Subject: Six-axis arm for our tile benches

Hello,

We build benches where people sort and inspect wooden tiles. We want our own six-axis collaborative robot arm, with a vacuum gripper, to work beside them without a fence. We expect to sell 3,000 a year. Factory cost should stay near €6,000.

The arm must handle 5 kg at the tool, with the load's centre up to 70 mm from the tool face, and reach 850 mm from the base axis with the tool pointing down at the bench. Each joint should do 180°/s and turn a full turn either way from its middle position, with power and air connected. Repeatability should be ±0.1 mm. The supplied gripper only has to lift tiles of up to 0.3 kg, on our 6 bar air.

Fitters lift the arm onto the bench, so please keep it under 22 kg complete. The foot must fit a 200 mm circle. Benches have four holes for M8 bolts from below, on an 80 mm circle. Our older pedestals have four M8 threads and two 8 mm dowels on a 132 mm circle; the arm must fit those too.

Customers bring their own tools, so the tool face must follow ISO 9409-1-50-4-M6, with an eight-pin M8 socket giving 24 V at 600 mA. Our control box supplies 48 V DC, 200 W steady and 600 W in short peaks, and talks over RS-485.

The arm must notice when it bumps into someone. If the supply fails it must hold its load, and a technician must be able to free a joint without power. The workshops are dusty and sometimes splashed: IP54. Our own people should be able to exchange a joint with hand tools.

Regards,
Head of Product, bench systems

The designer's answer:

## What 5 kg asks of the joints

The links are 425 and 392.25 mm long. With the tool pointing down, its axis lies another 94.65 mm out.

- **Shoulder, tool down:** 5 × 9.81 × 0.912 = 45 N m from the load. The arm's own weight adds an estimated 57 N m, which makes 102 N m.
- **Shoulder, worst wrist angle:** the load's centre can reach 817 + √(94.65² + 152.3²) = 996 mm. The load then asks 49 N m, and the total is about 106 N m.
- **First wrist joint:** 5 × 9.81 × 0.179 = 8.8 N m, plus about 1.3 N m of own weight, makes 10.1 N m.

## How many kinds of joint

| Option | Result |
|---|---|
| Motors in the base, belts to the joints | Belts must cross up to five turning axes; many different parts |
| One joint size throughout | Each wrist gains about 2.5 kg: 3 × 2.5 × 9.81 × 0.85 = 63 N m more at the shoulder, 165 in all |
| Three sizes | The elbow needs only about 47 N m, but a third set of dies and gears would serve only 3,000 joints a year |
| **Two sizes, three joints of each** | 9,000 of each module a year |

The cost aim decides for two sizes. Every module is a T: the output at one end, a cap at the other, and a side port that joins the neighbouring joint or tube. Large barrels are 116 mm across and small ones 75 mm.

## Gear and motor in a short barrel

A planetary gear with 3 arcminutes of play would move the tool by 0.8 mm at 900 mm. A strain wave gear avoids that play, and its hollow shaft lets wires through on the axis. The ratio is 101 and the efficiency is taken as 0.71, so a joint gives 71.7 times its motor's torque.

| | Large | Small |
|---|---|---|
| Steady need | 106 N m | 10.1 N m |
| Joint rating, steady / peak | 108 / 150 N m | 11 / 28 N m |
| Motor need / rating | 1.48 / 1.6 N m | 0.14 / 0.16 N m |

Only 33 mm is free between the bearing shield and the brake wheel. The large motor fills it: 1.2 clear + 4.5 coil + 21 stack + 4.5 coil + 1.8 clear. Torque goes with gap diameter squared times length. A 60 mm gap for the present 70 would need a 28.6 mm stack and about 41 mm in all, so the stator is 90 mm across. At 180°/s the motor turns at 3,030 rpm.

An optical disc of 2,000 lines on the large motor shafts gives 808,000 counts per joint turn, or 0.007 mm at full reach. A magnetic ring on the output's tube tells which motor turn it is, within one turn of the joint; to know which of the two turns that is, the drive board stores the joint's angle many times a second, in a memory that bears such writing and needs no power, and at switch-on takes the turn nearest to it. After freeing a joint by hand, the technician must check its turn and confirm it before the control lets the arm move. Contact is judged from motor current; six torque sensors would not suit the cost aim.

## Holding the arm when the supply fails

A friction brake on the shaft would need a magnet that pulls against its full clamping spring. Here a spring lifts a headed pin into a star wheel, and a small solenoid pushes it clear. The spring gives only 0.65 N at the start of its stroke.

The wheel sits in a slipping clutch, so that a sudden catch does not break the gear. In the large joints that clutch gives 2 × 0.4 × 190 N × 12 mm = 1.8 N m. Shimmed to 1.6 to 1.95 N m, it slips at 162 to 277 N m at the joint. That is above the 106 N m of load and below the 284 N m that the gear bears for a moment. The 277 rests on the assumed efficiency, so the slip must be measured at the joint, and the shims changed if it passes 277.

The price is a small drop. With two spokes the motor can turn half a turn before it is caught: 1.8° at the joint, or 28 mm at the tool from the shoulder alone. An arm caught while moving goes further, until the slipping clutch has stopped it. As people work beside it, a buffer at the foot must keep up the 48 V until the drives have stopped the arm and laid each star wheel against its pin; its size and cost have to be worked out.

## Couplings that open with a spanner

A full module leaves no way to its coupling screws from inside. The screws therefore stand preset in one half, their heads pass keyholes in the other, and a twist seats them. An open spanner reaches them through a gap in the barrel.

Ten M4 screws at 2.4 N m give about 3 kN each: 30 kN × 0.14 × 0.051 m ≈ 210 N m by friction. The clutch may pass 277, so a 4 mm shoulder screw across the joint takes the rest. It also sets the angle. A PTFE ring, pressed forward by a rubber one, closes the gap.

## Arm tubes and foot

The upper tube is 86 × 80 mm and 280 mm long. At its counterbored end, 277 N m gives 277,000 / 13,300 = 21 MPa, before the pin hole's notch. Flanges are bonded in and pinned, so the pins set both ends parallel while the glue is wet. A cast bend narrows from the elbow to the 75 mm forearm tube.

The base plate fits the pedestals directly. For benches, a 176 mm plate carries both bolt circles.

## Wires inside, air outside

Four wires twist inside each joint's tube. Slip rings would add six wearing parts for only two turns of travel. A 6 mm hose beside the 2.3 mm wire bundle needs 8.3 mm, and the wrist's tube has 8. The hose therefore runs outside, held on each link, with a loop of 354 to 590 mm for each axis.

The gripper's 20 mm cup gives 314 mm² × 0.05 N/mm² = 16 N at half a bar of vacuum, against 3 N of tile. The air valve for the bench is to come in the box. It stays open without current, so the cup keeps its tile when only the 48 V fails.

## Pieces and how they are made

| Pieces | Material | Process and what it asks |
|---|---|---|
| Housings, elbow bend | Aluminium A380 | Die-cast; draft, 0.3 to 0.6 mm stock on machined faces |
| Caps | PC-ABS V0 | Injection moulded, 2 mm walls |
| Large output flanges | Steel C45, nickelled | Turned, keyholes milled |
| Small output flanges, shields, base and bench plates, tube and tool flanges, forearm end, cable tubes, encoder hubs | Aluminium 6061-T6 | Turned, then drilled or milled |
| Gripper plate | Aluminium 6061-T6 | Milled from flat bar |
| Rotor adapters | Steel 11SMnPb30 | Turned; the large ones hollowed to save weight |
| Brake pins | Steel 23MnB4 | Cold headed, hardened |
| Arm tubes | Aluminium 6061-T6 | Extruded, ends bored; the upper one needs its own die |
| Mounting and cover plates | Aluminium 5052-H32 | Cut from sheet; mounting plates bent |
| Brake wheels | Spring steel 301 | Cut from 1.2 mm strip |
| Cover rings / flat rings | PTFE / NBR | Turned / moulded |
| Gaskets | Foam | Die-cut |

Gears, motors, bearings, encoder discs, rings and readers, solenoids, fittings and screws are bought.

## Building and exchanging a joint

Each module is built alone: stator, gear with shaft and rotor, output flange, brake, board, encoders, cover plate. Modules are then joined from the base outward, with the wires fed through joint by joint. The last steps are wire bushes, plugs, caps, gripper and hose. To exchange a joint, switch off power and air, prop the arm beyond it, open its cap, unplug its wires and free them from ties and bush, unlatch the hose where it is clipped to the joint, slide back the rings, take out the alignment screws, loosen the coupling screws and twist. At the upper tube the screws come right out instead.

## Check against the brief

The model below does not yet have the buffer, the bench's air valve, the cup's non-return valve with blow-off and the unlike spades; these hold up its release.

| Target | Verdict |
|---|---|
| 5 kg, centre 70 mm off | To be tested: by estimate 106 of 108 N m and 10.1 of 11 N m, but the shoulder's 2% is no more than the estimate's own error; the parts must be weighed, and the arm made lighter if it passes 108 |
| 850 mm reach | Met: about 917 mm with the cup on the bench |
| 180°/s | To be tested under load; the large motor's back EMF alone takes 44 of the 48 V, so its winding's voltage drop has to be worked out |
| Full turn either way | Missed at the elbow, where the wrist meets the upper arm at about ±165°, at the shoulder, where the bench is in the way, and at the first wrist joint, where a tool turned toward the forearm hits it: the tool face reaches 82 mm, the tube is 57 mm away. The control works out the gap from the six joint angles and the tool's size, which must be entered for each tool. It stops the arm while the 100 mm that a hand needs is still free between the wrist or tool and the upper arm or base, however these are turned; this is to be tested at full speed. A like guard at the forearm, which the last joint passes at 20 mm, or at only 2 mm with its cap turned toward it, has to be worked out. A full turn needs another layout: would you accept less? The other three have the travel, without hard stops; wires and hose over it are to be tested |
| ±0.1 mm | To be tested |
| Under 22 kg | Met: 19.6 kg with bench plate and gripper, which leaves 2.4 kg for the buffer, still to be worked out |
| 200 mm foot, both bolt patterns | Met: 176 mm, with M8 on 80 and 132 mm. The dowels are drawn midway between the bolts: is that so on your pedestals? |
| Tool face | Met: four M6 and a 6 mm pin hole on 50 mm, 63 mm spigot, 31.5 mm recess |
| Tool socket at 600 mA | Fitted; supply to be tested |
| 0.3 kg tile | Met by estimate, 16 N against 3 N; vacuum to be tested |
| 48 V, 200 W steady, 600 W peak, RS-485 | 4.2 A as a rule and 12.5 A at the peak, by estimate: 202 and 600 W; to be tested. The control must save the 2 W, and slow the arm where shoulder and elbow together would ask (106 + 47) × π / 0.71 = 677 W |
| Notices contact | To be tested, and the force on a person measured to ISO/TS 15066, before it works without a fence |
| Holds load without supply | Missed until the buffer is worked out: the arm first drops, or runs on if it was moving. Its brakes then hold it by calculation, with 162 N m at least against 106. The cup keeps its tile without current but not without air: for that, a non-return valve with blow-off has to be worked out and tested on wood |
| Freed without power | Met: prop the arm, which sinks once freed, then press the solenoid's button, with the cap off |
| IP54 | To be tested |
| Joint exchange with hand tools | Met: keys, an open spanner and cutters for the ties; the new joint's zero must then be set |
| €6,000 | Not costed, which must be done before release; two module sizes, shared castings and no torque sensors serve it |

Wires and hose are wearing parts. Steady work over full turns twists the wires hard, and the hose bends tightly near its holds far out in the travel. Tests must show how soon to change them, and which holds have to move. In the large joints, only colour tells the two power spades apart, which is not enough. Swapped, they could burn a board: one must be 6.3 mm wide, the other 4.8. The two pairs stand only 12.5 mm apart on the board, so the spades' new places there have to be worked out.

design.py (build123d, millimetres) builds the pieces and their assembly, and ends with product, the parts list, where each made piece names the folder of its shop programs. Its other words: bodies: what moves as one, the first standing still; joins: how the copies of a body hold; joints: a tree, each at 0 in the pose drawn; stops: copies that meet at the end of a range; couples: gears, screws, belts and cables; followers: pushed along until they touch; springs: their two ends; order: each copy with the way it comes from, and how far; show: about six seconds of the product at work; stands: false if it is held, hung or bolted down; mounted: what a wall, door or bench holds; yearly: how many are made in a year; spec: the ratings, loads, sizes and flows of such a product; drives: what moves each axis; tools: tool points with their payload; harnesses: wires and cables with their ends, holds and runs, cut to length. Part 1 of 3:

FILE: design.py
"""Six-axis collaborative arm, 5 kg and 850 mm, with a vacuum gripper.

Three large and three small joint modules share one layout. A module's own frame has z along its axis,
from the output toward the cap, and x out through its side port; the origin is where the two cross.
"""

import math
from collections import defaultdict
from functools import cache

from build123d import *


# Axes
SHOULDER_HEIGHT = 89.2
UPPER_ARM = 425
FOREARM = 392.25
WRIST_OFFSET = 109.15  # from the base axis sideways to the fifth axis
TOOL_REACH = 82.3
RATIO, EFFICIENCY = 101, 0.71  # 200 and 202 teeth, with the circular spline as the output

LEAN = 9  # upper arm from upright
DROOP = 43  # forearm below level
PITCH = 0  # fifth axis from level
BASE_TURN = 56  # where the base's cable leaves
TOOL_TURN = 43  # where the tool socket points

# Common to all modules
EDGE = 0.3  # lead-in on turned corners
DRAFT = 1.5
BORE_DRAFT, BOSS_DRAFT = 1, 0.6
STOCK = 0.6  # on machined faces of the die castings
PLAY, GEAR_PLAY = 0.05, 0.01  # a side, at the couplings' pilots and at the turned H7 seats that centre the gear and its rear bearing
SEAT_MIDDLE, MOUTH_RELIEF = 0.01, 0.1  # a side: the housing's seat is turned to the middle of H7, and its thin mouth stays clear of the gear
BOND = 0.03  # a side, at bonded seats
PRESS = 0.015  # a side
BEARING_PLAY = 0.012  # a side: pressed in, the thin outer rings would close the bearings' own play, so the rear one is bonded
HUB_STRAIN = 0.0015  # of the ground rotor adapter on its shaft: twice IT6
PRELOAD_H = 0.7  # the wave washer behind the front bearing, pressed
BLEND_SINK = 0.15  # the port is this much slimmer than the barrel
CROTCH = 1.3  # the blend's width where port and barrel meet square
RIB, PORT_WALL = 2.2, 2.6
RIM_H, RIM_GAP, RIM_LIP = 1.8, 0.05, 1.2  # the output flange's bright rim, and the neighbour's lip under it
BARREL_END, RING_STEP = 5.6, 10  # from the coupling face: the gap for the spanner ends, and the seat that the cover ring slides back on
RING_WALL = 1.5  # PTFE cover ring
RING_BAND = 2.8  # its part that shows
FLAT_RING, FLAT_RING_T = 0.8, 2  # the rubber ring's seat on it, and that ring's body
LIP_T, LIP_FOLD = 0.85, 0.9  # its sprung lip
CAP_WALL = 2
BEAD, BEAD_HEIGHT, SKIRT = 1.3, 3.4, 0.6
GASKET, GASKET_FREE = 2.2, 3  # closed-cell foam, squeezed by 32% square to the slanted rim; the standoffs move that by 7% either way
LOCK_D, LOCK_HEAD_D, LOCK_HEAD_H, LOCK_STUD = 4, 6, 3, 5  # the alignment screw across each coupling: shoulder, head and M3 end
LOCK_SEAT_D, LOCK_SINK = 6.5, 0.7  # its spot face
LOCK_SLOT_W, LOCK_SLOT_L = 4.05, 4.5  # its slot in the tapped half: close round the joint, 0.25 free either way along the axis
LOCK_BOSS, LOCK_CLEAR = 9, 0.3  # width of its boss, and room under its shoulder
GREASE_WAY, WASHER_TRACK = 2, 10

# Levels under the cap, the same in both sizes
PIN_BOSS_Z = 0
WHEEL_Z, WHEEL_T, SPOKE_TIP, SPOKE_WAIST = 4, 1.2, 2, 0.58
LINING_T, THRUST_T, SHIM_T, SHAFT_FLAT = 0.8, 1, 1, 0.5
THRUST_Z = WHEEL_Z + WHEEL_T + LINING_T
PILLAR_Z, PLATE_T = 9, 2
SHORT_POST, LONG_POST, TALL_POST, STUD, POST_AF = 6, 15, 20, 5, 5.5
BOARD_T, COVER_T = 1.6, 1.5
PLATE_Z = PILLAR_Z + PLATE_T
BOARD_Z = PLATE_Z + SHORT_POST
COVER_Z = BOARD_Z + BOARD_T + LONG_POST
HEAD_POST = 10
HEAD_Z = PLATE_Z + HEAD_POST
HEAD_W, HEAD_DEEP, HEAD_H, HEAD_LAP, HEAD_HOLES, HEAD_HOLE_X = 26.7, 17, 10.2, 5, 20.8, 11.5
DISC_Z, DISC_T = HEAD_Z + 5, 0.6
HUB_Z, HUB_TOP, HUB_SLEEVE, HUB_LIP, TUBE_BEARING_W = DISC_Z - 6.5, DISC_Z + 1, 4.5, 0.5, 4
TUBE_BEARING_Z = HUB_TOP - TUBE_BEARING_W
SHAFT_END = TUBE_BEARING_Z - HUB_LIP
TUBE_END, TUBE_COLLAR, TUBE_FLAT, MAGNET_H, MAGNET_T = COVER_Z - 1.7, 0.8, 0.2, 4.3, 1.4
MAGNET_SCREW_Z = TUBE_END - (MAGNET_H + MAGNET_T) / 2
PAD_L, PAD_W, PAD_FREE, PAD_T, PAD_R = 18, 14, 7, 5.2, 29
READER_W, READER_DEEP, READER_H, READER_HOLES = 12, 6, 4.5, 8
BUSH_RIM, BUSH_TAIL, BUSH_SLIT, BUSH_GRIP, BUSH_SQUEEZE, TONGUE_R = 1.5, 7.5, 1, 3, 0.2, 32
BUSH_TIE_W, BUSH_TIE_T, BUSH_TIE_LOCK = 2.5, 1, 4
PIN_D, PIN_SHANK, PIN_HEAD_D, PIN_HEAD_H, PIN_STROKE = 4, 12, 7, 2.5, 2.5
PIN_Z = WHEEL_Z - 0.8 - PIN_HEAD_H  # under the head, with the brake released
SPRING_D, SPRING_WIRE, SPRING_FITTED, SPRING_FREE = 3.6, 0.25, 5, 10  # 0.32 N with the pin up, 0.65 N with it down; pin and plunger weigh 0.03 N
SOLENOID_Z, SOLENOID_L, SOLENOID_W, SOLENOID_H, SOLENOID_AXIS, SOLENOID_HOLES = 13, 20, 12, 11, 6.3, 10
SPADE_W, SPADE_H, SPADE_PITCH = 4.8, 8, 6
TAP_DRILL = {2: 1.6, 3: 2.5, 4: 3.3, 5: 4.2, 6: 5}
PITCH_OF = {2: 0.4, 3: 0.5, 4: 0.7, 5: 0.8, 6: 1}
CLEAR = {2: 2.4, 3: 3.4, 4: 4.5, 5: 5.5, 6: 6.6}


class Large:
    """Base, shoulder and elbow."""
    name = "Large"
    r, wall = 58, 3.2
    out, port = 68.35, 67.5  # coupling faces from the origin
    end, step = BARREL_END - out, RING_STEP - out
    port_floor = 24.5  # of the port's recess
    rim, rim_slant = 37.5, 22.3
    top, top_slant = 58.5, 12
    crown = ((0, 0), (0.28, 0.9), (0.54, 2), (0.76, 3.6), (0.9, 6), (0.975, 9.5), (1, 13.5))  # share of the height, inset
    screw, screws, screw_r, washer_d, washer_t, engaged = 4, 10, 51, 8, 0.8, 9.5  # coupling
    sink, washer_z, twist, pilot_r, pilot_h, boss_d = 2, 1, 10, 46, 8, 6.6  # the flange's seat under the coupling face and the washers' over it
    lock_back, lock_l = 5, 16  # the alignment screw bears about 320 N m, on top of the 210 that the ten screws hold by friction
    gear_r, gear_l, spline_r, spline_l, flex_r, race_r = 55, 24, 42.5, 10, 31.5, 44  # size 25 hat-type unit
    flange_screw_z, spline_z, gear_z, hat_t, shield_t = -72, -66, -32, 3, 3
    gear_screws, gear_screw_l, spline_screws, spline_screw_r, spline_screw_l = 12, 35, 12, 38.5, 25
    shaft_d, shaft_bore, bearing_d, bearing_w, seal_d, seal_w = 25, 16, 37, 7, 32, 4
    tail_d, tube_d, tube_bore, tube_bearing_d, lining_d, clip_t, groove_d = 20, 15, 12, 21, 28, 1.2, 19
    wave_d, wave_h, wave_free, wave_newtons = 28, 3.9, 7.5, 190
    # The clutch is shimmed to slip at 1.6 to 1.95 N m: 162 to 277 N m at the joint, where the load asks 102 and the gear bears 284 for a moment.
    plate_hole, bridges, bridge_r = 30, (-100, -60, -20), 24
    guard_angle, guard_w, bundle = -3, 19, 2.7
    bush_d, bush_h, throat, keyhole_angle = 11, 14, 9.5, 180
    stator_d, stack, coil, gap_d, rotor_bore, stator_rim, lead_pitch = 90, 21, 4.5, 70, 56, 2.2, 2.5
    slots = 24  # narrow tooth coils, whose short ends stay under the star wheel
    sleeve_wall, webs = 2.4, (141,)  # round the stator; a web shortens the die's blade between pillar and pin boss
    cup_r, cup_deep = 25, 16  # the hollow that keeps the rotor adapter light
    posts, post_r = (45, 135, 225, 315), 50.5
    ribs, pockets = (75, 90, 105, 255, 270, 285), ()
    pin_angle, pin_r, pin_wall = 148, 48, 2.2
    spokes, spoke_w, waist_w, root_r = 2, 8.6, 5.3, 10  # caught at full speed, a spoke takes the wheel's 0.16 J at 1040 MPa and puts 420 N on the pin
    head_angle, disc_r, reader_angle, magnet_r, lead_angle, grub_angle = 180, 33, 90, 16, -10, 213
    board_r, notches = 54, ((15, 48.5, 11), (-2, 46, 26))  # angle, radius and width of the ways for wires; the tie post stands in the first
    plugs = {"axis power": (-9, 40), "port power": (9, 40), "axis bus": (32, 47), "port bus": (24, 40), "motor": (-27, 46), "brake": (120, 47), "reader": (90, 45)}
    motor_nm, nm_per_amp = 1.6, 0.17  # a sine current's rms; the back EMF peaks at 44 V at full speed
    rated, peak = 108, 150  # the gear's limit for steady work; the motor would give 115, and the arm stretched out with its load asks 102


class Small:
    """The three wrist joints."""
    name = "Small"
    r, wall = 37.5, 2.2
    out, port = 47.65, 47
    end, step = BARREL_END - out, RING_STEP - out
    port_floor = 20.6
    rim, rim_slant = 25.3, 21.5
    top, top_slant = 53, 4
    crown = ((0, 0), (0.06, 0.1), (0.15, 0.24), (0.28, 0.45), (0.54, 1.05), (0.76, 2), (0.9, 3.6), (0.975, 6), (1, 9))
    screw, screws, screw_r, washer_d, washer_t, engaged = 3, 8, 32, 6, 0.5, 8
    sink, washer_z, twist, pilot_r, pilot_h, boss_d = 1.2, RIM_H, 12, 28.2, 7.5, 6.2
    lock_back, lock_l = 4.5, 12
    gear_r, gear_l, spline_r, spline_l, flex_r, race_r = 35, 16.5, 25, 6, 18, 26.5  # size 14 hat-type unit
    flange_screw_z, spline_z, gear_z, hat_t, shield_t = -49.5, -44.5, -21, 2.5, 2.5
    gear_screws, gear_screw_l, spline_screws, spline_screw_r, spline_screw_l = 8, 25, 8, 22, 16
    shaft_d, shaft_bore, bearing_d, bearing_w, seal_d, seal_w = 17, 12, 26, 5, 23, 3
    tail_d, tube_d, tube_bore, tube_bearing_d, lining_d, clip_t, groove_d = 15, 10, 8, 15, 22, 1, 14.3
    wave_d, wave_h, wave_free, wave_newtons = 21, 2.7, 6.3, 35
    # The clutch is tested to slip at 0.22 to 0.3 N m: 22 to 43 N m at the joint, where the gear bears 54 for a moment.
    plate_hole, bridges, bridge_r = 24, (-40, 23, 86), 13.4
    guard_angle, guard_w, bundle = -2, 9, 2.3
    bush_d, bush_h, throat, keyhole_angle = 9, 12, 8, 100
    stator_d, stack, coil, gap_d, rotor_bore, stator_rim, lead_pitch = 50, 8, 4, 35, 26, 1.6, 1.5
    slots, sleeve_wall, webs, cup_deep = 18, wall, (), 0
    posts, post_r = (60, 180, 300), 30.5
    ribs, pockets = (), (59.5, 300.5)  # cored out where a pillar runs into a screw boss
    pin_angle, pin_r, pin_wall = 142, 28, 1.2
    spokes, spoke_w, waist_w, root_r = 3, 5.4, 3.4, 7  # 970 MPa, and 310 N on the pin
    head_angle, disc_r, reader_angle, magnet_r, lead_angle, grub_angle = 245, 17, 175, 9.5, 79, 180
    board_r, notches = 34.2, ((19, 28.5, 9), (79, 29.5, 9))
    plugs = {"axis power": (-19, 25.5), "port power": (34, 23.5), "axis bus": (-43, 23), "port bus": (7, 22), "motor": (99, 23.5), "brake": (116, 30), "reader": (200, 27)}
    motor_nm, nm_per_amp = 0.16, 0.15  # 39 V at full speed
    rated, peak = 11, 28  # the gear's limits: the full load may have its centre up to 80 mm off the tool face


ELBOW_STEP = Large.port + Small.out + Small.port - WRIST_OFFSET  # from the elbow's output face to the forearm's axis

# Base plate, and the round plate between it and the table
TABLE_PLATE_D, TABLE_PLATE_T, TABLE_CIRCLE, TABLE_DOWEL_DEPTH = 176, 15, 80, 10
BASE_D, BASE_RIM, BASE_BOLT_CIRCLE, BASE_HOLE, BASE_DOWEL, BASE_POCKET = 149, 9, 132, 8.5, 8, 15
BASE_H = SHOULDER_HEIGHT - Large.out
BASE_SLOT_W, BASE_SLOT_L = 8.03, 10  # one dowel centres the base in a reamed hole; the other only clocks it, in a slot that points at the first
GLAND_X, GLAND_Z, GLAND_FLAT, BASE_CABLE = 62, 9, 36, 6.5  # the flat takes a 14 mm open spanner
BASE_LOCK_ANGLE, BASE_NOTCH = 72, 14
EARTH_ANGLE, EARTH_R, EARTH_POCKET, EARTH_Z, EARTH_THREAD = -72, 52, 12, 6.5, 8

# Tubes and elbow bend
UPPER_D, UPPER_BORE, UPPER_FLANGE, TUBE_SCREW_L = 86, 80, 5, 16
FOREARM_D, FOREARM_BORE = 75, 70
SOCKET_L, SOCKET_CUT, SOCKET_BOND = 20, 0.5, 0.05  # bonded lap in each tube's end: its length, and what is bored off and left for glue a side
BEND_REACH, BEND_COLLAR, BEND_WAIST, BEND_FULL, BEND_WALL = 62, 7, 46, 0.65, 3.5
END_COLLAR = 1  # of the forearm's end piece, between rings and tube
UPPER_L = UPPER_ARM - 2 * (Large.port + UPPER_FLANGE)
END_L = RING_STEP + END_COLLAR
FOREARM_L = FOREARM - BEND_REACH - Small.port - END_L
LAP_PIN_D, LAP_PIN_L, LAP_PIN_BACK = 4, 8, 6  # the flush pin that clocks, secures and earths each lap, from the tube's end
LAP_SCREW_L, LAP_SCREW_SINK = 4, 0.8  # the sunk M3 screw that closes the hole beside the wrist

# Tool flange, ISO 9409-1-50-4-M6
TOOL_L = TOOL_REACH - Small.out
TOOL_SPIGOT, TOOL_SPIGOT_H, TOOL_RECESS, TOOL_RECESS_H, TOOL_CIRCLE, TOOL_DOWEL = 63, 6.5, 31.5, 6.2, 50, 6
TOOL_ROOM, TOOL_FLAT, TOOL_FLAT_W, TOOL_SOCKET_Z, TOOL_COUNTERSINK = 21.5, 35, 12, -13, 6.8
WELL_D, WELL_DEEP, WELL_LEAD, SOCKET_BODY, SOCKET_LIP, SOCKET_SEAL = 11.4, 2.4, 0.25, 9, 0.4, 1.5  # the tool socket's counterbore, and what lies in it
SOCKET_FOOT = Small.pilot_r - TOOL_FLAT
VENT_HEAD_D, VENT_HEAD_H = 13, 1.5
TOOL_BOARD_R, TOOL_BOARD_HOLES, TOOL_SPACER, TOOL_VENT = 26.5, 42, 3, 8
TOOL_PLUGS = {"power": (180, 18.5), "bus": (140, 19), "socket": (0, 12)}  # angle and radius
TOOL_TIE, TOOL_TIE_HOLE, TOOL_TIE_PITCH = (-75, 12), 3, 5.5  # angle and radius at which the wires are tied to the board
TOOL_BOARD_Z = TOOL_SPACER - TOOL_ROOM

# Gripper, in the tool face's frame
GRIP_W, GRIP_T, GRIP_REACH, GRIP_DOWEL_DEPTH = 66, 6, 70, 5
GRIP_WAIST_R, GRIP_EDGE = 33, 0.5  # the hollow under the ejector's outlet, and the chamfer round both faces
GRIP_EYE_D, GRIP_EYE_R, GRIP_EYE_ANGLE = 3, 29, 122  # the spare hole, from the stem
STEM_TOP, STEM_FOOT, CUP_D, CUP_H = 26, -55, 20, 22
EJECTOR_AT, EJECTOR_TURN, EJECTOR_D, EJECTOR_L, EJECTOR_HOLES = (-91, -19), -20, 19, 52, (6, 18)
NIPPLE_L, NIPPLE_AF = 10, 8  # carries the inlet's elbow out past the plate's end
SILENCER_D, SILENCER_L, VACUUM_PORT = 13, 38, 27
ELBOW_RISE, ELBOW_ARM, INLET_TURN = 11, 16, 90  # the inlet's elbow is turned back from upright, toward the hose's loop
HOSE_D, TIE_W, TIE_T = 6, 4.8, 1.2
UPPER_TIES, UPPER_TIE_TURN = (82, 250), 105  # from the shoulder's port, and round the tube
FOREARM_TIES, FOREARM_TIE_TURN = (267, 30), 90  # from the wrist's port
HOSE_CLIP_D, HOSE_CLIP_W, HOSE_CLIP_WALL, HOSE_CLIP_RISE = 16, 6, 1.5, 5  # its foot, its eye, and the hose's centre over the pad
CLIP_PAD_T, CLIP_PAD_GIVE = 1.5, 0.6  # the foam takes up the housing's curve
VALVE_R, VALVE_ANGLE, VALVE_TURN, VALVE_RISE = 130, 115, 0, 35  # the valve's port in the table behind the base, and the way it points
BASE_CLIP = (255, -25, 105)  # angle from the port, level on the barrel, and the hose's slant
WRIST_CLIPS = ((34, 75, -90), (20, -90, 140))  # along the neck, angle round it from the cap's side, and the hose's slant; the first is clear of the turning gripper

UP = (Align.CENTER, Align.CENTER, Align.MIN)
DOWN = (Align.CENTER, Align.CENTER, Align.MAX)
OUTWARD = (Align.MIN, Align.CENTER)


def tan(degrees):
    return math.tan(math.radians(degrees))


def polar(r, degrees, across=0):
    """The point at radius r and that angle, moved sideways by across."""
    c, s = math.cos(math.radians(degrees)), math.sin(math.radians(degrees))
    return r * c - across * s, r * s + across * c


def angles(count):
    """An even pattern that straddles the x axis."""
    return [(k + 0.5) * 360 / count for k in range(count)]


def circle_of(r, count):
    return [polar(r, a) for a in angles(count)]


def broken(points, size=EDGE):
    """A turned profile (r, z) with a lead-in on each square outer corner."""
    corners = [Vector(p) for p in points]
    sense = sum(a.cross(b).Z for a, b in zip(corners, corners[1:] + corners[:1]))
    result = []
    for a, b, c in zip(corners[-1:] + corners[:-1], corners, corners[1:] + corners[:1]):
        come, go = b - a, c - b
        square = come.normalized().cross(go.normalized()).Z * math.copysign(1, sense) > 0.95
        if square and b.X > 0 and min(come.length, go.length) > 2.5 * size:
            result += [b - come.normalized() * size, b + go.normalized() * size]
        else:
            result.append(b)
    return [(p.X, p.Y) for p in result]


def section(points):
    """The face to revolve about z."""
    return Face(Wire.make_polygon([(r, 0, z) for r, z in points]))


def ring(inner, outer, low, high):
    return [(inner, low), (outer, low), (outer, high), (inner, high)]


def drilled(d, depth):
    """Profile of a blind hole from z = 0 down, with the drill's point."""
    return [(0, 0), (d / 2, 0), (d / 2, -depth), (0, -depth - 0.3 * d)]


def drill_depth(size, depth):
    return depth + 2 * PITCH_OF[size]


@cache
def tapped(size, depth):
    """What a blind tapped hole takes away, from z = 0 down."""
    with BuildPart() as hole:
        revolve(section(drilled(TAP_DRILL[size], drill_depth(size, depth))), Axis.Z)
        Cylinder(size / 2, depth, align=DOWN)
    return hole.part


@cache
def reamed(d, depth):
    """What a blind dowel hole takes away, from z = 0 down."""
    with BuildPart() as hole:
        revolve(section(drilled(d - 0.2, depth + 0.6)), Axis.Z)
        Cylinder(d / 2, depth, align=DOWN)
    return hole.part


def slanted(z, slant):
    """A plane through the axis at z that rises toward the port."""
    return Plane(Pos(0, 0, z) * Rot(0, -slant, 0))


def oval(r, z, slant):
    """Where a slanted plane cuts a cylinder of radius r."""
    return Face(Wire([Edge.make_ellipse(r / math.cos(math.radians(slant)), r, slanted(z, slant))]))


def port_face(j):
    """The side port's face: z out of the port, x toward the cap."""
    return Plane((j.port, 0, 0), x_dir=(0, 0, 1), z_dir=(1, 0, 0))


def radial(r, angle, z):
    """A place on a round wall, with z pointing outward."""
    return Rot(0, 0, angle) * Pos(r, 0, z) * Rot(0, 90, 0)


def shoulder_z(j):
    return j.gear_z + j.shield_t


def stator_z(j):
    return shoulder_z(j) + j.coil + 1.2


def sleeve_z(j):
    return stator_z(j) + j.stack + 1.5


def gear_boss_z(j):
    return shoulder_z(j) + drill_depth(j.screw, j.engaged) + 2.5


def lip_r(j):
    return j.stator_d / 2 - j.stator_rim + 0.8


def hub_r(j):
    return j.bearing_d / 2 + 3


# ---------------------------------------------------------------- couplings
# A coupling's frame has the seam on z = 0, the flange above it, the tapped piece below it, and the alignment screw on x.

def lock_seat(j):
    """The spot face of the alignment screw."""
    return radial(j.r - LOCK_SINK, 0, -j.lock_back)


def lock_wall(j):
    """From that spot face to the pilot."""
    return j.r - LOCK_SINK - j.pilot_r


@cache
def coupling_socket(j):
    """What the tapped half loses: its face, the flange's seat, the pilot's bore, the threads and the alignment screw's slot."""
    low, lip = -j.pilot_h - 0.5, j.r - RIM_LIP
    with BuildPart() as socket:
        revolve(section([(0, low), (j.pilot_r, low), (j.pilot_r, -j.sink), (lip, -j.sink), (lip, 0), (j.r + 1, 0), (j.r + 1, 2), (0, 2)]), Axis.Z)
        with Locations(*[(x, y, -j.sink) for x, y in circle_of(j.screw_r, j.screws)]):
            add(tapped(j.screw, j.engaged))
        with Locations(lock_seat(j)):
            Cylinder(LOCK_SEAT_D / 2, 20, align=UP)
        with BuildSketch(Plane(lock_seat(j))):
            SlotOverall(LOCK_SLOT_L, LOCK_SLOT_W)
        extrude(amount=-lock_wall(j) - 1)
    return socket.part


def spigot(j, rim):
    """The flanged half's profile, from the pilot's end over its seat to the top of the rim."""
    pilot, seat, r = j.pilot_r - PLAY, j.r - RIM_LIP - 2 * PLAY, j.r - BLEND_SINK
    return [(pilot, -j.pilot_h), (pilot, -j.sink), (seat, -j.sink), (seat, RIM_GAP), (r, RIM_GAP), (r, rim)]


@cache
def lock_hole(j, inner_r):
    """What the alignment screw takes from the pilot: a reamed seat for its shoulder, its thread, and the drill's way in to that radius."""
    with BuildPart() as hole:
        revolve(section(drilled(TAP_DRILL[3], j.r - LOCK_SINK - inner_r)), Axis.Z)
        Cylinder(LOCK_D / 2, j.lock_l + LOCK_CLEAR, align=DOWN)
        Cylinder(LOCK_D / 2 - 0.1, j.lock_l + LOCK_CLEAR + 0.6, align=DOWN)
        Cylinder(1.5, j.lock_l + LOCK_STUD + 1, align=DOWN)
    return lock_seat(j) * hole.part


def keyhole_d(j):
    return j.washer_d + 0.8


def keyholes(j):
    """The coupling's tracks: a screw's head passes the round end, and a twist brings its whole washer over the slot."""
    with BuildPart() as tracks:
        with BuildSketch(Plane.XY.offset(-j.sink)):
            for a in angles(j.screws):
                seat, entry = polar(j.screw_r, a), polar(j.screw_r, a + j.twist)
                SlotArc(Edge.make_three_point_arc(seat, polar(j.screw_r, a + j.twist / 2), entry), CLEAR[j.screw])
                with Locations(entry):
                    Circle(keyhole_d(j) / 2)
        extrude(amount=j.sink + j.washer_z)
    return tracks.part


# ---------------------------------------------------------------- housings

def neck_rail(j, turn):
    """Control points of the blend from the port's rim to the barrel, at that angle round the port."""
    r = j.r - BLEND_SINK
    s, c = math.sin(turn), math.cos(turn)
    start = Vector(j.port - 2, r * s, r * c)
    sweep = math.radians(86) * s
    normal = Vector(math.cos(sweep), math.sin(sweep), 0)
    end = normal * r + Vector(0, 0, (r + CROTCH) * c)
    knee = Vector(r * math.hypot(c, 0.35 * s), r * s, r * c)
    lead = (knee - end) - normal * (knee - end).dot(normal)
    return start, start + (knee - start) * 0.85, end + lead * 0.9, end


@cache
def housing_skin(j):
    """The T-shaped outside, with stock on the barrel's end and the port's face."""
    rails = [neck_rail(j, k * math.pi / 16) for k in range(32)]
    hoops = [Wire([Edge.make_spline([a * (1 - t) ** 3 + b * 3 * t * (1 - t) ** 2 + c * 3 * t * t * (1 - t) + d * t ** 3 for a, b, c, d in rails],
                                    periodic=True, parameters=list(range(33)))]) for t in (0, 0.15, 0.35, 0.55, 0.72, 0.87, 1)]
    mouth = hoops[0].moved(Pos(2 + STOCK, 0, 0))
    neck = Solid(Shell([Face(mouth), *Shell.make_loft([mouth, hoops[0]], True).faces(), *Shell.make_loft(hoops).faces(),
                        *Shell.make_loft([hoops[-1], Vertex(-j.r / 4, 0, 0)], True).faces()])).fix()
    with BuildPart() as skin:
        with Locations((0, 0, j.end - STOCK)):
            Cylinder(j.r, 3 * j.r, rotation=(0, 0, 180), align=UP)
        add(neck)
        split(bisect_by=slanted(j.rim, j.rim_slant), keep=Keep.BOTTOM)
    return skin.part


@cache
def motor_room(j):
    """The hollow under the cap, round the stator's sleeve, the screw bosses, pillars and ribs."""
    floor, high, sleeve_r = shoulder_z(j) + 3.5, 1.3 * j.r, j.stator_d / 2 + j.sleeve_wall
    wall_at = lambda z: j.r - j.wall + (z - j.rim) * tan(BORE_DRAFT)
    with BuildPart() as room:
        revolve(section([(0, sleeve_z(j)), (sleeve_r, sleeve_z(j)), (sleeve_r + (sleeve_z(j) - floor) * tan(DRAFT), floor),
                         (wall_at(floor), floor), (wall_at(high), high), (0, high)]), Axis.Z)
        stands = [(angles(j.gear_screws), sleeve_r + 1, j.screw + 2.4, gear_boss_z(j)),  # gear screws
                  (j.webs, sleeve_r + 1, j.screw + 2.4, floor + 4),
                  (j.posts, j.post_r, 5.4, PILLAR_Z),  # mounting plate
                  (j.posts, sleeve_r, 5.4, sleeve_z(j) - 0.5),
                  ((j.pin_angle,), j.pin_r, PIN_D + 2 * j.pin_wall, PIN_BOSS_Z),  # brake pin
                  (j.ribs, j.r - 5.5, 1.8, PILLAR_Z - 1)]
        for where, r, width, top in stands:
            if where:
                with BuildSketch(Plane.XY.offset(floor - 1)):
                    with Locations(*[Rot(0, 0, a) * Pos(r + 10, 0) for a in where]):
                        SlotCenterToCenter(20, width + 2 * (top - floor + 1) * tan(BORE_DRAFT))
                extrude(amount=top - floor + 1, taper=BORE_DRAFT, mode=Mode.SUBTRACT)
    return room.part


@cache
def gear_room(j):
    """The cored bores for gear and stator."""
    low, shoulder, seat = j.end - STOCK, shoulder_z(j) - STOCK, stator_z(j) + j.stack - STOCK
    gear, stator, lip = j.gear_r - 0.3, j.stator_d / 2 - 0.3, lip_r(j) - 0.3
    with BuildPart() as room:
        revolve(section([(0, low), (gear, low), (gear - (shoulder - low) * tan(BORE_DRAFT), shoulder), (stator, shoulder),
                         (stator - (seat - shoulder) * tan(DRAFT), seat), (lip, seat), (lip - 0.1, sleeve_z(j)), (0, sleeve_z(j))]), Axis.Z)
        if j.pockets:
            with BuildSketch(Plane.XY.offset(shoulder)):
                with Locations(*[Rot(0, 0, a) * Pos(j.post_r, 0) for a in j.pockets]):
                    SlotCenterToCenter(3, 3)
            extrude(amount=9, taper=2)
    return room.part


def coupling_bosses(j, deep):
    """The screw bosses of a cast coupling, so deep behind its face; their noses take the pilot."""
    with BuildSketch() as bosses:
        for where, width in ((angles(j.screws), j.boss_d), ([0], LOCK_BOSS)):
            with Locations(*[Rot(0, 0, a) * Pos(j.pilot_r - 0.5 + width / 2 + 6, 0) for a in where]):
                SlotCenterToCenter(12, width + 2 * deep * tan(BOSS_DRAFT))
    return bosses.sketch


@cache
def port_room(j):
    """The ribbed recess of the side port, and its window for the next module's hub and wires."""
    face, deep = port_face(j).offset(STOCK), j.port + STOCK - j.port_floor
    with BuildPart() as room:
        with BuildSketch(face):
            Circle(j.r - PORT_WALL)
        extrude(amount=-deep, taper=BORE_DRAFT)
        with BuildSketch(face.offset(-deep)):
            add(coupling_bosses(j, deep))
        extrude(amount=deep, taper=BOSS_DRAFT, mode=Mode.SUBTRACT)
        with BuildSketch(face.offset(-deep)):
            with Locations(*[Rot(0, 0, a) * Pos(0.6 * j.r, 0) for a in angles(j.screws) if abs(polar(1, a)[1]) > 0.5]):
                Rectangle(0.6 * j.r, RIB + 0.8)
        extrude(amount=0.36 * j.r, taper=BORE_DRAFT, mode=Mode.SUBTRACT)
        Cylinder(j.r - 0.3, 3 * j.r, rotation=(0, 0, 180), mode=Mode.SUBTRACT)
        low, high = gear_boss_z(j) + 0.5, j.pilot_r - 2
        with BuildSketch(face):
            with Locations(((low + high) / 2, 0)):
                RectangleRounded(high - low, 0.5 * j.r, 5)
        extrude(amount=-(j.port + STOCK - j.r + j.wall + 3.5), taper=DRAFT)
    return room.part


@cache
def housing_casting(j):
    with BuildPart() as casting:
        add(housing_skin(j))
        for room in (motor_room(j), gear_room(j), port_room(j)):
            add(room, mode=Mode.SUBTRACT)
    return casting.part


def housing_bore(j):
    """The turned bore from the barrel's end: the relieved mouth, the gear's seat, the stator's seat and its lip."""
    mouth, gear, stator, seat = j.gear_r + MOUTH_RELIEF, j.gear_r + SEAT_MIDDLE, j.stator_d / 2 + BOND, stator_z(j) + j.stack
    return [(mouth + EDGE, j.end), (mouth, j.end + EDGE), (mouth, j.step - 0.5), (gear, j.step), (gear, shoulder_z(j)), (stator + EDGE, shoulder_z(j)),
            (stator, shoulder_z(j) + EDGE), (stator, seat), (lip_r(j), seat), (lip_r(j), sleeve_z(j) + 0.5)]


def housing(j):
    with BuildPart() as piece:
        add(housing_casting(j))
        # end face, the step for the cover ring, and the bore
        revolve(section([(0, j.end - 2), (j.r + 5, j.end - 2), (j.r + 5, j.step), (j.r - RING_WALL, j.step), (j.r - RING_WALL, j.end),
                         *housing_bore(j), (0, housing_bore(j)[-1][1])]), Axis.Z, mode=Mode.SUBTRACT)
        with Locations(*[Pos(x, y, shoulder_z(j)) * Rot(180, 0, 0) for x, y in circle_of(j.screw_r, j.gear_screws)]):
            add(tapped(j.screw, j.engaged), mode=Mode.SUBTRACT)
        with Locations(port_face(j)):
            add(coupling_socket(j), mode=Mode.SUBTRACT)
        # under the cap
        with Locations(*[(*polar(j.post_r, a), PILLAR_Z) for a in j.posts]):
            add(tapped(3, 6), mode=Mode.SUBTRACT)
        with Locations((*polar(j.pin_r, j.pin_angle), PIN_Z - PIN_SHANK - SPRING_FITTED)):
            Cylinder(PIN_D / 2, PIN_SHANK + SPRING_FITTED, align=UP, mode=Mode.SUBTRACT)
    return piece.part


def make_large_housing():
    return housing(Large)


def make_small_housing():
    return housing(Small)


# ---------------------------------------------------------------- caps

def top_post(j, angle):
    """Length of the standoff on the cover plate: the large cap is higher on its port side."""
    return TALL_POST if j is Large and polar(1, angle)[0] > 0 else SHORT_POST


def cap_boss_z(j, angle):
    return COVER_Z + COVER_T + top_post(j, angle)


def cap_screw_z(j, angle):
    return cap_boss_z(j, angle) + CAP_WALL


def cap_sections(j, wall):
    low, high = j.rim + (GASKET if wall else BEAD_HEIGHT), j.top - wall
    return [oval(j.r - inset - wall * (1 - share ** 8 / 2), low + share * (high - low), j.rim_slant + share * (j.top_slant - j.rim_slant))
            for share, inset in j.crown]


@cache
def cap_skin(j):
    """The cap's outside: crown, rim bead, screw recesses and the small cap's raised band."""
    with BuildPart() as skin:
        loft(cap_sections(j, 0))
        loft([oval(j.r + out, j.rim + z, j.rim_slant) for out, z in ((BEAD, -SKIRT), (BEAD - 0.15, BEAD_HEIGHT - 0.8), (BEAD - 0.8, BEAD_HEIGHT))], ruled=True)
        if j is Small:
            for proud, widths, corner in ((0, (11.5, 10), 1), (0.35, (1.2, 0.9), 0.3)):  # the band, and the rib along its middle
                for z, inset, width in zip((j.rim - 13, cap_screw_z(j, 0) + 0.6), (3.6, 6.1), widths):
                    with BuildSketch(Plane.XY.offset(z)):
                        with Locations(Rot(0, 0, j.posts[1]) * Pos(j.r - inset + proud, 0)):
                            RectangleRounded(8, width, corner)
                loft()
            split(bisect_by=slanted(j.rim - SKIRT, j.rim_slant), keep=Keep.TOP)
        with Locations(*[(*polar(j.post_r, a), cap_screw_z(j, a)) for a in j.posts]):
            Cone(3.1, 3.7, 20, align=UP, mode=Mode.SUBTRACT)
    return skin.part


@cache
def cap_room(j):
    """The cap's inside, with the seat for the gasket and the bosses that stand on the standoffs."""
    with BuildPart() as room:
        loft(cap_sections(j, CAP_WALL))
        for a in j.posts:
            with BuildSketch(Plane.XY.offset(cap_boss_z(j, a))):
                with Locations(Rot(0, 0, a) * Pos(j.post_r + 5, 0)):
                    SlotCenterToCenter(10, 9.4)
            extrude(amount=22, taper=-DRAFT, mode=Mode.SUBTRACT)
        loft([oval(j.r + 0.25, j.rim - SKIRT, j.rim_slant), oval(j.r + 0.2, j.rim + GASKET, j.rim_slant)])
        for a in j.posts:
            with Locations((*polar(j.post_r, a), cap_boss_z(j, a))):
                Cone(1.8, 1.7, CAP_WALL, align=UP)
                Cone(3.7, 3.4, 8, align=DOWN)
    return room.part


def cap(j):
    with BuildPart() as piece:
        add(cap_skin(j))
        add(cap_room(j), mode=Mode.SUBTRACT)
    return piece.part


def make_large_cap():
    return cap(Large)


def make_small_cap():
    return cap(Small)


def gasket_radii(j):
    """Half axes of the gasket's outer and inner edge."""
    return [(r / math.cos(math.radians(j.rim_slant)), r) for r in (j.r - 0.2, j.r - 0.2 - GASKET_FREE)]


def gasket(j):
    outer, inner = gasket_radii(j)
    with BuildPart() as piece:
        with BuildSketch():
            Ellipse(*outer)
            Ellipse(*inner, mode=Mode.SUBTRACT)
        extrude(amount=GASKET_FREE)
    return piece.part


def make_large_gasket():
    return gasket(Large)


def make_small_gasket():
    return gasket(Small)


# ---------------------------------------------------------------- elbow bend
# Its frame is a coupling's: the face on z = 0, the piece below it, the forearm along x.

BEND_MOUTH = Plane((BEND_REACH, 0, -ELBOW_STEP), x_dir=(0, 0, 1), z_dir=(1, 0, 0))


def lap_r(bore):
    """Radius of the spigot that is bonded into a tube of that bore."""
    return bore / 2 + SOCKET_CUT - SOCKET_BOND


def lap_pin(r, end, angle=180, side=1):
    """The place of the pin near a tube's end."""
    return radial(r, angle, end + side * LAP_PIN_BACK)


BEND_PIN = BEND_MOUTH.location * lap_pin(lap_r(FOREARM_BORE), 0)


def bend_body(wall):
    """A quarter turn that narrows from the elbow's coupling to the forearm tube, through a mitre section."""
    r, mouth, round_ = Large.r - BLEND_SINK - wall, FOREARM_D / 2 - wall, math.sqrt(0.5)
    sections = [(Vector(0, 0, -BEND_COLLAR), Vector(r, 0, 0), r, 1),
                (Vector(0, 0, -ELBOW_STEP), Vector(r, 0, mouth), BEND_WAIST - wall, BEND_FULL),
                (BEND_MOUTH.origin, Vector(0, 0, mouth), mouth, 1)]
    quarters = [Face.make_bezier_surface([[middle + across * u, middle + across * u + Vector(0, wide * v, 0), middle + Vector(0, wide * v, 0)] for middle, across, wide, _ in sections],
                                         [[weight, weight * round_, weight] for *_, weight in sections]) for u in (1, -1) for v in (1, -1)]
    ends = [Face(Wire([edge for quarter in quarters for edge in quarter.edges() if abs(plane.to_local_coords(edge @ 0.5).Z) < 1e-6]))
            for plane in (Plane.XY.offset(-BEND_COLLAR), BEND_MOUTH)]
    return Solid(Shell(quarters + ends)).fix()


@cache
def bend_skin():
    with BuildPart() as skin:
        add(bend_body(0))
        with Locations((0, 0, STOCK)):
            Cylinder(Large.r - BLEND_SINK, BEND_COLLAR + STOCK, align=DOWN)
        with Locations(BEND_MOUTH):
            Cylinder(lap_r(FOREARM_BORE) + STOCK, SOCKET_L, align=UP)
    return skin.part


@cache
def bend_room():
    """The hollow behind the coupling face, between the ten screw bosses."""
    j, deep = Large, ELBOW_STEP + FOREARM_D / 2
    inner = j.r - BLEND_SINK - BEND_WALL
    with BuildPart() as draw:  # what a straight slide can leave
        revolve(section([(0, STOCK), (inner - 0.1, STOCK), (inner - 1.5, -deep), (0, -deep)]), Axis.Z)
        Box(j.r, 2 * FOREARM_D / 3, 3 * deep, align=(*OUTWARD, Align.CENTER), mode=Mode.INTERSECT)
        revolve(section([(0, STOCK), (inner - 0.3, STOCK), (inner - 2.2, -17), (inner - 3.5, -deep), (0, -deep)]), Axis.Z)
    with BuildPart() as room:
        add(bend_body(BEND_WALL))
        with Locations((0, 0, STOCK)):
            Cylinder(inner, BEND_COLLAR + STOCK, align=DOWN)
        add(draw.part, mode=Mode.INTERSECT)
        with BuildSketch(Plane.XY.offset(STOCK - deep)):
            add(coupling_bosses(j, deep))
        extrude(amount=deep, taper=BOSS_DRAFT, mode=Mode.SUBTRACT)
    return room.part


@cache
def bend_throat():
    """The way from that hollow into the forearm tube."""
    r, deep = FOREARM_BORE / 2 - 2, SOCKET_L + 25
    with BuildPart() as throat:
        with Locations(BEND_MOUTH.offset(SOCKET_L)):
            Cone(r - deep * tan(BORE_DRAFT), r, deep, align=DOWN)
    return throat.part


def make_elbow_bend():
    with BuildPart() as bend:
        add(bend_skin())
        add(bend_room(), mode=Mode.SUBTRACT)
        add(bend_throat(), mode=Mode.SUBTRACT)
        add(coupling_socket(Large), mode=Mode.SUBTRACT)
        with BuildSketch(BEND_MOUTH):
            Circle(FOREARM_D / 2 - 1)
            Circle(lap_r(FOREARM_BORE), mode=Mode.SUBTRACT)
        extrude(amount=SOCKET_L, mode=Mode.SUBTRACT)
        with Locations(BEND_PIN):
            Cylinder(LAP_PIN_D / 2, LAP_PIN_L, mode=Mode.SUBTRACT)
    return bend.part


# ---------------------------------------------------------------- base, tubes and tool flange

def base_profile():
    j = Large
    r, lip = j.r - BLEND_SINK, j.r - RIM_LIP
    return broken([(j.pilot_r, 0), (BASE_D / 2, 0), (BASE_D / 2, BASE_RIM), (r + 2, BASE_H - 1.5), (r, BASE_H - 1.5), (r, BASE_H), (lip, BASE_H),
                   (lip, BASE_H - j.sink), (j.pilot_r, BASE_H - j.sink)])


BASE_BOLTS = angles(4)
BASE_DOWELS = (90, 270)
BASE_SEAT = BASE_RIM - 1
BASE_COUPLING = Pos(0, 0, BASE_H) * Rot(0, 0, BASE_LOCK_ANGLE)
EARTH_SEAT = Rot(0, 0, EARTH_ANGLE) * Pos(EARTH_R, 0, EARTH_Z) * Rot(180, 0, 0)


def make_base_plate():
    with BuildPart() as base:
        revolve(section(base_profile()), Axis.Z)
        with BuildSketch(Plane.XY.offset(BASE_SEAT)):  # seats of the four M8 bolts
            with Locations(*[Rot(0, 0, a) * Pos(BASE_BOLT_CIRCLE / 2 + 10, 0) for a in BASE_BOLTS]):
                SlotCenterToCenter(20, BASE_POCKET)
        extrude(amount=BASE_H, mode=Mode.SUBTRACT)
        with Locations(*[polar(BASE_BOLT_CIRCLE / 2, a) for a in BASE_BOLTS]):
            Hole(BASE_HOLE / 2)
        with Locations(polar(BASE_BOLT_CIRCLE / 2, BASE_DOWELS[0])):
            add(reamed(BASE_DOWEL, BASE_DOWEL), rotation=(180, 0, 0), mode=Mode.SUBTRACT)
        with BuildSketch():
            with Locations(polar(BASE_BOLT_CIRCLE / 2, BASE_DOWELS[1])):
                SlotOverall(BASE_SLOT_L, BASE_SLOT_W, rotation=BASE_DOWELS[1])
        extrude(amount=BASE_DOWEL, mode=Mode.SUBTRACT)
        with Locations(BASE_COUPLING):
            add(coupling_socket(Large), mode=Mode.SUBTRACT)
        with BuildSketch(Plane(BASE_COUPLING * lock_seat(Large)).offset(LOCK_SINK)):  # notch for the alignment screw's head
            with Locations((-5, 0)):
                SlotCenterToCenter(10, BASE_NOTCH)
        extrude(amount=20, mode=Mode.SUBTRACT)
        with BuildSketch(Plane(EARTH_SEAT)):  # pocket and thread of the earth screw
            with Locations((-5, 0)):
                SlotCenterToCenter(10, EARTH_POCKET)
        extrude(amount=EARTH_Z, mode=Mode.SUBTRACT)
        with Locations(EARTH_SEAT):
            add(tapped(4, EARTH_THREAD), mode=Mode.SUBTRACT)
        with Locations(radial(GLAND_X, 0, GLAND_Z)):  # M12 x 1.5 for the cable gland
            Box(60, GLAND_FLAT, 20, align=UP, mode=Mode.SUBTRACT)
            Cylinder(6, 20, align=DOWN, mode=Mode.SUBTRACT)
    return base.part


def tube_profile(d, bore, length):
    """An extruded tube with a bored seat in each end."""
    seat, deep = bore / 2 + SOCKET_CUT, SOCKET_L + 0.5
    return broken([(seat, 0), (d / 2, 0), (d / 2, length), (seat, length), (seat, length - deep), (bore / 2, length - deep - SOCKET_CUT), (bore / 2, deep + SOCKET_CUT), (seat, deep)])


UPPER_PINS = [lap_pin(UPPER_D / 2, 0), lap_pin(UPPER_D / 2, UPPER_L, side=-1)]
FOREARM_PINS = [lap_pin(FOREARM_D / 2, 0, 0), lap_pin(FOREARM_D / 2, FOREARM_L, 0, -1)]
FLANGE_PIN, END_PIN = lap_pin(lap_r(UPPER_BORE), UPPER_FLANGE), lap_pin(lap_r(FOREARM_BORE), END_L, 0)
FOREARM_SCREW, END_SCREW = lap_pin(FOREARM_D / 2, 0), lap_pin(lap_r(FOREARM_BORE), END_L)
FLANGE_BORE, END_BORE = 74, 41


def pinned_tube(profile, pins):
    with BuildPart() as tube:
        revolve(section(profile), Axis.Z)
        with Locations(*pins):
            Cylinder(LAP_PIN_D / 2, LAP_PIN_L, mode=Mode.SUBTRACT)
    return tube.part


def make_upper_tube():
    return pinned_tube(tube_profile(UPPER_D, UPPER_BORE, UPPER_L), UPPER_PINS)


def tube_flange_profile():
    bore, lap, top = FLANGE_BORE / 2, lap_r(UPPER_BORE), UPPER_FLANGE + SOCKET_L
    return broken([(bore, -Large.pilot_h), *spigot(Large, UPPER_FLANGE), (lap, UPPER_FLANGE), (lap, top), (bore, top)], 0.5)


def make_tube_flange():
    with BuildPart() as flange:
        revolve(section(tube_flange_profile()), Axis.Z)
        with Locations(*circle_of(Large.screw_r, Large.screws)):
            Hole(CLEAR[Large.screw] / 2)
        add(lock_hole(Large, FLANGE_BORE / 2 - 3), mode=Mode.SUBTRACT)
        with Locations(FLANGE_PIN):
            Cylinder(LAP_PIN_D / 2, LAP_PIN_L, mode=Mode.SUBTRACT)
    return flange.part


def make_forearm_tube():
    return pinned_tube(tube_profile(FOREARM_D, FOREARM_BORE, FOREARM_L), [*FOREARM_PINS, FOREARM_SCREW])


def forearm_end_profile():
    j, lap, bore = Small, lap_r(FOREARM_BORE), END_BORE / 2
    neck = j.pilot_r - PLAY
    return broken([(bore, -j.pilot_h), *spigot(j, RIM_H), (neck, RIM_H), (neck, BARREL_END), (j.r - RING_WALL, BARREL_END), (j.r - RING_WALL, RING_STEP),
                   (j.r, RING_STEP), (j.r, END_L), (lap, END_L), (lap, END_L + SOCKET_L), (lap - 3, END_L + SOCKET_L), (lap - 3, RING_STEP),
                   (neck - 4, RING_STEP), (neck - 4, -j.sink), (bore, -j.sink)])


def make_forearm_end():
    with BuildPart() as end:
        revolve(section(forearm_end_profile()), Axis.Z)
        add(keyholes(Small), mode=Mode.SUBTRACT)
        add(lock_hole(Small, END_BORE / 2 - 3), mode=Mode.SUBTRACT)
        with Locations(END_PIN):
            Cylinder(LAP_PIN_D / 2, LAP_PIN_L, mode=Mode.SUBTRACT)
        with Locations(END_SCREW):
            Cylinder(1.5, 2 * LAP_SCREW_L, mode=Mode.SUBTRACT)
    return end.part


def tool_flange_profile():
    j, face = Small, -TOOL_L
    return broken([(0, face + TOOL_RECESS_H), (TOOL_RECESS / 2, face + TOOL_RECESS_H), (TOOL_RECESS / 2, face), (TOOL_SPIGOT / 2, face),
                   (TOOL_SPIGOT / 2, face + TOOL_SPIGOT_H), (j.r, face + TOOL_SPIGOT_H), (j.r, 0), (j.r - RIM_LIP, 0), (j.r - RIM_LIP, -j.sink),
                   (j.pilot_r, -j.sink), (j.pilot_r, -TOOL_ROOM), (0, -TOOL_ROOM)], 0.6)


TOOL_COUPLING = Rot(0, 0, 90)
TOOL_BOARD_SCREWS = [(0, side * TOOL_BOARD_HOLES / 2) for side in (-1, 1)]
TOOL_TIE_HOLES = [polar(*TOOL_TIE[::-1], side * TOOL_TIE_PITCH / 2) for side in (-1, 1)]

def make_tool_flange():
    with BuildPart() as flange:
        revolve(section(tool_flange_profile()), Axis.Z)
        Hole(TOOL_VENT / 2)
        with Locations(TOOL_COUPLING):
            add(coupling_socket(Small), mode=Mode.SUBTRACT)
        with Locations(Pos(0, 0, -TOOL_L) * Rot(180, 0, 0)):  # ISO 9409-1-50-4-M6
            Cylinder(VENT_HEAD_D / 2 + 0.25, TOOL_RECESS_H + VENT_HEAD_H, align=DOWN, mode=Mode.SUBTRACT)  # the plug's head lies under the recess
            with Locations(*circle_of(TOOL_CIRCLE / 2, 4)):
                add(tapped(6, 8), mode=Mode.SUBTRACT)
            with Locations((TOOL_CIRCLE / 2, 0)):
                add(reamed(TOOL_DOWEL, TOOL_RECESS_H), mode=Mode.SUBTRACT)
            with Locations(*circle_of(TOOL_CIRCLE / 2, 4), (TOOL_CIRCLE / 2, 0)):
                Cone(1, TOOL_COUNTERSINK / 2, TOOL_COUNTERSINK / 2 - 1, align=DOWN, mode=Mode.SUBTRACT)
        with Locations(*[(x, y, -TOOL_ROOM) for x, y in TOOL_BOARD_SCREWS]):
            add(tapped(3, 6.5), mode=Mode.SUBTRACT)
        with BuildSketch(Plane.XZ):  # the tool socket's flat, with bevelled sides
            with Locations((TOOL_FLAT + 2, TOOL_SOCKET_Z)):
                Trapezoid(TOOL_FLAT_W + 8, 4, 45, rotation=90)
        extrude(amount=20, both=True, mode=Mode.SUBTRACT)
        with Locations(radial(TOOL_FLAT, 0, TOOL_SOCKET_Z)):  # its counterbore and M8 x 1 thread
            Cylinder(WELL_D / 2, WELL_DEEP, align=DOWN, mode=Mode.SUBTRACT)
            Cone(WELL_D / 2, WELL_D / 2 + WELL_LEAD, WELL_LEAD, align=DOWN, mode=Mode.SUBTRACT)
            Cylinder(4, 10, align=DOWN, mode=Mode.SUBTRACT)
    return flange.part


def make_tool_board():
    with BuildPart() as board:
        Cylinder(TOOL_BOARD_R, BOARD_T, align=UP)
        with Locations(*TOOL_BOARD_SCREWS):
            Hole(1.6)
        with Locations(*TOOL_TIE_HOLES):
            Hole(TOOL_TIE_HOLE / 2)
    return board.part


def make_tool_socket():
    """M8 panel plug with eight pins, IEC 61076-2-104; z = 0 on the milled flat. An 8 mm spanner tightens its shoulder on the counterbore's floor."""
    body, lip = SOCKET_BODY / 2, WELL_D / 2 - 0.2
    with BuildPart() as socket:
        revolve(section([(0, SOCKET_FOOT), (4, SOCKET_FOOT), (4, -WELL_DEEP), (body, -WELL_DEEP), (body, -SOCKET_LIP), (lip, -SOCKET_LIP), (lip, 0), (body, 0), (body, 2),
                         (4, 2), (4, 7), (3.5, 7.5), (3.1, 7.5), (3.1, 2), (0, 2)]), Axis.Z)
        with Locations((0, 5, -SOCKET_LIP), (0, -5, -SOCKET_LIP)):
            Box(WELL_D, 2, 2 + SOCKET_LIP, align=UP, mode=Mode.SUBTRACT)
        with Locations((0, 0, 2), *[(x, y, 2) for x, y in circle_of(1.9, 7)]):
            Cylinder(0.3, 4.5, align=UP)
    return socket.part


def make_socket_seal():
    """O-ring under the socket's lip: squeezed by 20% between its body and the counterbore's wall, it fills 74% of that groove."""
    with BuildPart() as seal:
        with Locations((0, 0, -(WELL_DEEP + SOCKET_LIP) / 2)):
            Torus((SOCKET_BODY + SOCKET_SEAL) / 2, SOCKET_SEAL / 2)
    return seal.part


def make_vent_plug():
    # Its ribs are drawn as they lie pressed in the hole
    head, stem, length = VENT_HEAD_D / 2, TOOL_VENT / 2 + PRESS, 5
    with BuildPart() as plug:
        revolve(section([(0, -0.6), (2.5, -0.6), (3, -VENT_HEAD_H), (head - 1, -VENT_HEAD_H), (head, 0), (stem, 0), (stem, length), (0, length)]), Axis.Z)
    return plug.part


def make_cable_gland():
    with BuildPart() as gland:
        revolve(section([(0, -7), (6, -7), (6, 12), (6.8, 12), (5, 15), (0, 15)]), Axis.Z)
        for z, high in ((0, 3), (5, 7)):
            with BuildSketch(Plane.XY.offset(z)):
                RegularPolygon(7, 6, major_radius=False)
            extrude(amount=high)
        Hole(BASE_CABLE / 2)
    return gland.part


def table_plate_profile():
    return broken(ring(15, TABLE_PLATE_D / 2, 0, TABLE_PLATE_T), 1)


def make_table_plate():
    with BuildPart() as plate:
        revolve(section(table_plate_profile()), Axis.Z)
        with Locations(*[polar(BASE_BOLT_CIRCLE / 2, a) for a in BASE_BOLTS], *circle_of(TABLE_CIRCLE / 2, 4)):  # M8; the inner four from under the table
            Hole(4)
        with Locations(*[(*polar(BASE_BOLT_CIRCLE / 2, a), TABLE_PLATE_T) for a in BASE_DOWELS]):
            add(reamed(BASE_DOWEL, TABLE_DOWEL_DEPTH), mode=Mode.SUBTRACT)
    return plate.part


# ---------------------------------------------------------------- coupling rings, from the coupling face

def cover_ring_profile(j):
    """A closed PTFE ring that runs on the flange's rim as a face seal. With the flat ring off, it slides back and bares the screws."""
    bore, band, top = j.r - RING_WALL + PLAY, RIM_H + RING_BAND, RIM_H + RING_STEP - BARREL_END
    return [(bore, RIM_H), (j.r, RIM_H), (j.r, band), (j.r - FLAT_RING, band), (j.r - FLAT_RING, top), (bore, top)]


def flat_ring_profile(j):
    """Under size, so that it seals on the barrel and the cover ring, and a sixth over length. Its lip folds in against the housing's step,
    presses the cover ring on the rim with 0.15 N a millimetre, and follows the 0.5 either way that the stack may stray or wear."""
    grip, band, top = 0.3, RIM_H + RING_BAND, RIM_H + RING_STEP - BARREL_END
    skirt, bore = j.r - FLAT_RING - grip, j.r - RING_WALL - grip
    outer, knee, tip = bore + FLAT_RING_T, RING_STEP - 0.7, RING_STEP + LIP_FOLD
    lip = [(outer, knee), (bore + 0.9, tip), (bore + 0.6, tip), (bore + 0.3, tip - 0.6), (outer - LIP_T, knee - 0.3), (outer - LIP_T, top + 1.3), (bore, top + 1)]
    return [(skirt, band), (outer, band), *lip, (bore, top), (skirt, top)]


def turned(profile):
    with BuildPart() as piece:
        revolve(section(profile), Axis.Z)
    return piece.part


# ---------------------------------------------------------------- gear, bearings and motor, in the module's frame

def front_bearing_z(j):
    return j.spline_z - j.bearing_w


def rear_bearing_z(j):
    return shoulder_z(j) - 1.5 - j.bearing_w


def seal_z(j):
    return shoulder_z(j) - 0.7


def adapter_z(j):
    """The shaft's shoulder, on which the rotor adapter stops."""
    return stator_z(j) - 2 + j.cup_deep


def nose_z(j):
    return max(front_bearing_z(j) - 3.5, -j.out - j.pilot_h)


def grease_r(j):
    """Where the alignment screw's hole opens into the gear."""
    return j.flex_r - 1.5


def output_flange_profile(j):
    back, floor, rim = -j.out - j.pilot_h, front_bearing_z(j) - PRELOAD_H, RIM_H - j.out
    pilot, bore, tube = j.spline_z + 1.15, j.bearing_d / 2 + 0.005, j.tube_d / 2 + BOND
    hollow = [(tube, nose_z(j)), (bore - 3, nose_z(j)), (bore, back)] if j is Small else [(tube, back)]  # room for the wires to turn
    return broken([*hollow, *[(r, z - j.out) for r, z in spigot(j, RIM_H)], (j.pilot_r - 0.5, rim), (j.pilot_r - 0.5, pilot),
                   (j.spline_r + GEAR_PLAY, pilot), (j.spline_r + GEAR_PLAY, j.spline_z), (bore, j.spline_z), (bore, floor), (tube, floor)])


def output_flange(j):
    with BuildPart() as flange:
        revolve(section(output_flange_profile(j)), Axis.Z)
        if j.washer_z < RIM_H:  # the washers lie sunk, so that the spanner has the whole gap
            revolve(section(ring(j.screw_r - WASHER_TRACK / 2, j.screw_r + WASHER_TRACK / 2, j.washer_z - j.out, RIM_H - j.out)), Axis.Z, mode=Mode.SUBTRACT)
        with Locations((0, 0, -j.out)):
            add(keyholes(j), mode=Mode.SUBTRACT)
            add(lock_hole(j, grease_r(j)), mode=Mode.SUBTRACT)
        with Locations((grease_r(j), 0, j.spline_z)):
            add(turned(drilled(GREASE_WAY, j.spline_z + j.out + j.lock_back)), mode=Mode.SUBTRACT)
        with Locations(*[(x, y, j.flange_screw_z) for x, y in circle_of(j.spline_screw_r, j.spline_screws)]):
            Hole(CLEAR[j.screw] / 2)
            Cylinder(j.washer_d / 2, j.pilot_h, align=DOWN, mode=Mode.SUBTRACT)
    return flange.part


def cable_tube_profile(j):
    r, foot = j.tube_d / 2 - 0.005, nose_z(j)  # g6 in its rear bearing
    return broken([(j.tube_bore / 2, foot - TUBE_COLLAR), (r + 1, foot - TUBE_COLLAR), (r + 1, foot), (r, foot), (r, TUBE_END), (j.tube_bore / 2, TUBE_END)])


def cable_tube(j):
    with BuildPart() as tube:
        revolve(section(cable_tube_profile(j)), Axis.Z)
        with Locations((j.tube_d / 2 - TUBE_FLAT, 0, TUBE_END - MAGNET_H)):  # the flat that clocks the magnet ring
            Box(2, j.tube_d, MAGNET_H, align=(*OUTWARD, Align.MIN), mode=Mode.SUBTRACT)
    return tube.part


def shield_profile(j):
    low, seat, high, hub = rear_bearing_z(j), rear_bearing_z(j) + j.bearing_w, seal_z(j) + j.seal_w, hub_r(j) - 0.5
    bore = j.bearing_d / 2 + BEARING_PLAY
    return broken([(bore, low), (hub, low), (hub, j.gear_z), (j.gear_r - GEAR_PLAY, j.gear_z), (j.gear_r - GEAR_PLAY, shoulder_z(j)), (hub, shoulder_z(j)), (hub, high),
                   (j.seal_d / 2, high), (j.seal_d / 2, seal_z(j)), (j.seal_d / 2 - 0.7, seal_z(j)), (j.seal_d / 2 - 0.7, seat), (bore, seat)])


def bolted(profile, j):
    """A turned ring that the gear's screws pass through."""
    with BuildPart() as piece:
        revolve(section(profile), Axis.Z)
        with Locations(*[(x, y, j.gear_z) for x, y in circle_of(j.screw_r, j.gear_screws)]):
            Hole(CLEAR[j.screw] / 2)
    return piece.part


def raceway(j, gap):
    middle = j.gear_z - (j.gear_l + j.hat_t) / 2 + 1
    return [(j.race_r + gap, middle - 2), (j.race_r + gap - 2, middle), (j.race_r + gap, middle + 2)]


def outer_race(j):
    low, high = j.gear_z - j.gear_l, j.gear_z - j.hat_t
    return bolted([(j.gear_r - GEAR_PLAY, high), (j.gear_r - GEAR_PLAY, low), (j.race_r + 2.5, low), (j.race_r + 2.5, low + 3), (j.race_r + 0.04, low + 3),
                   *raceway(j, 0.04), (j.race_r + 0.04, high)], j)


def output_seal(j):
    return turned(ring(j.race_r + 0.04, j.race_r + 2.5, j.gear_z - j.gear_l, j.gear_z - j.gear_l + 3))


def spline_threads(j):
    return [((x, y, j.spline_z + j.spline_l), (x, y, j.flange_screw_z + j.spline_screw_l + 1.5)) for x, y in circle_of(j.spline_screw_r, j.spline_screws)]
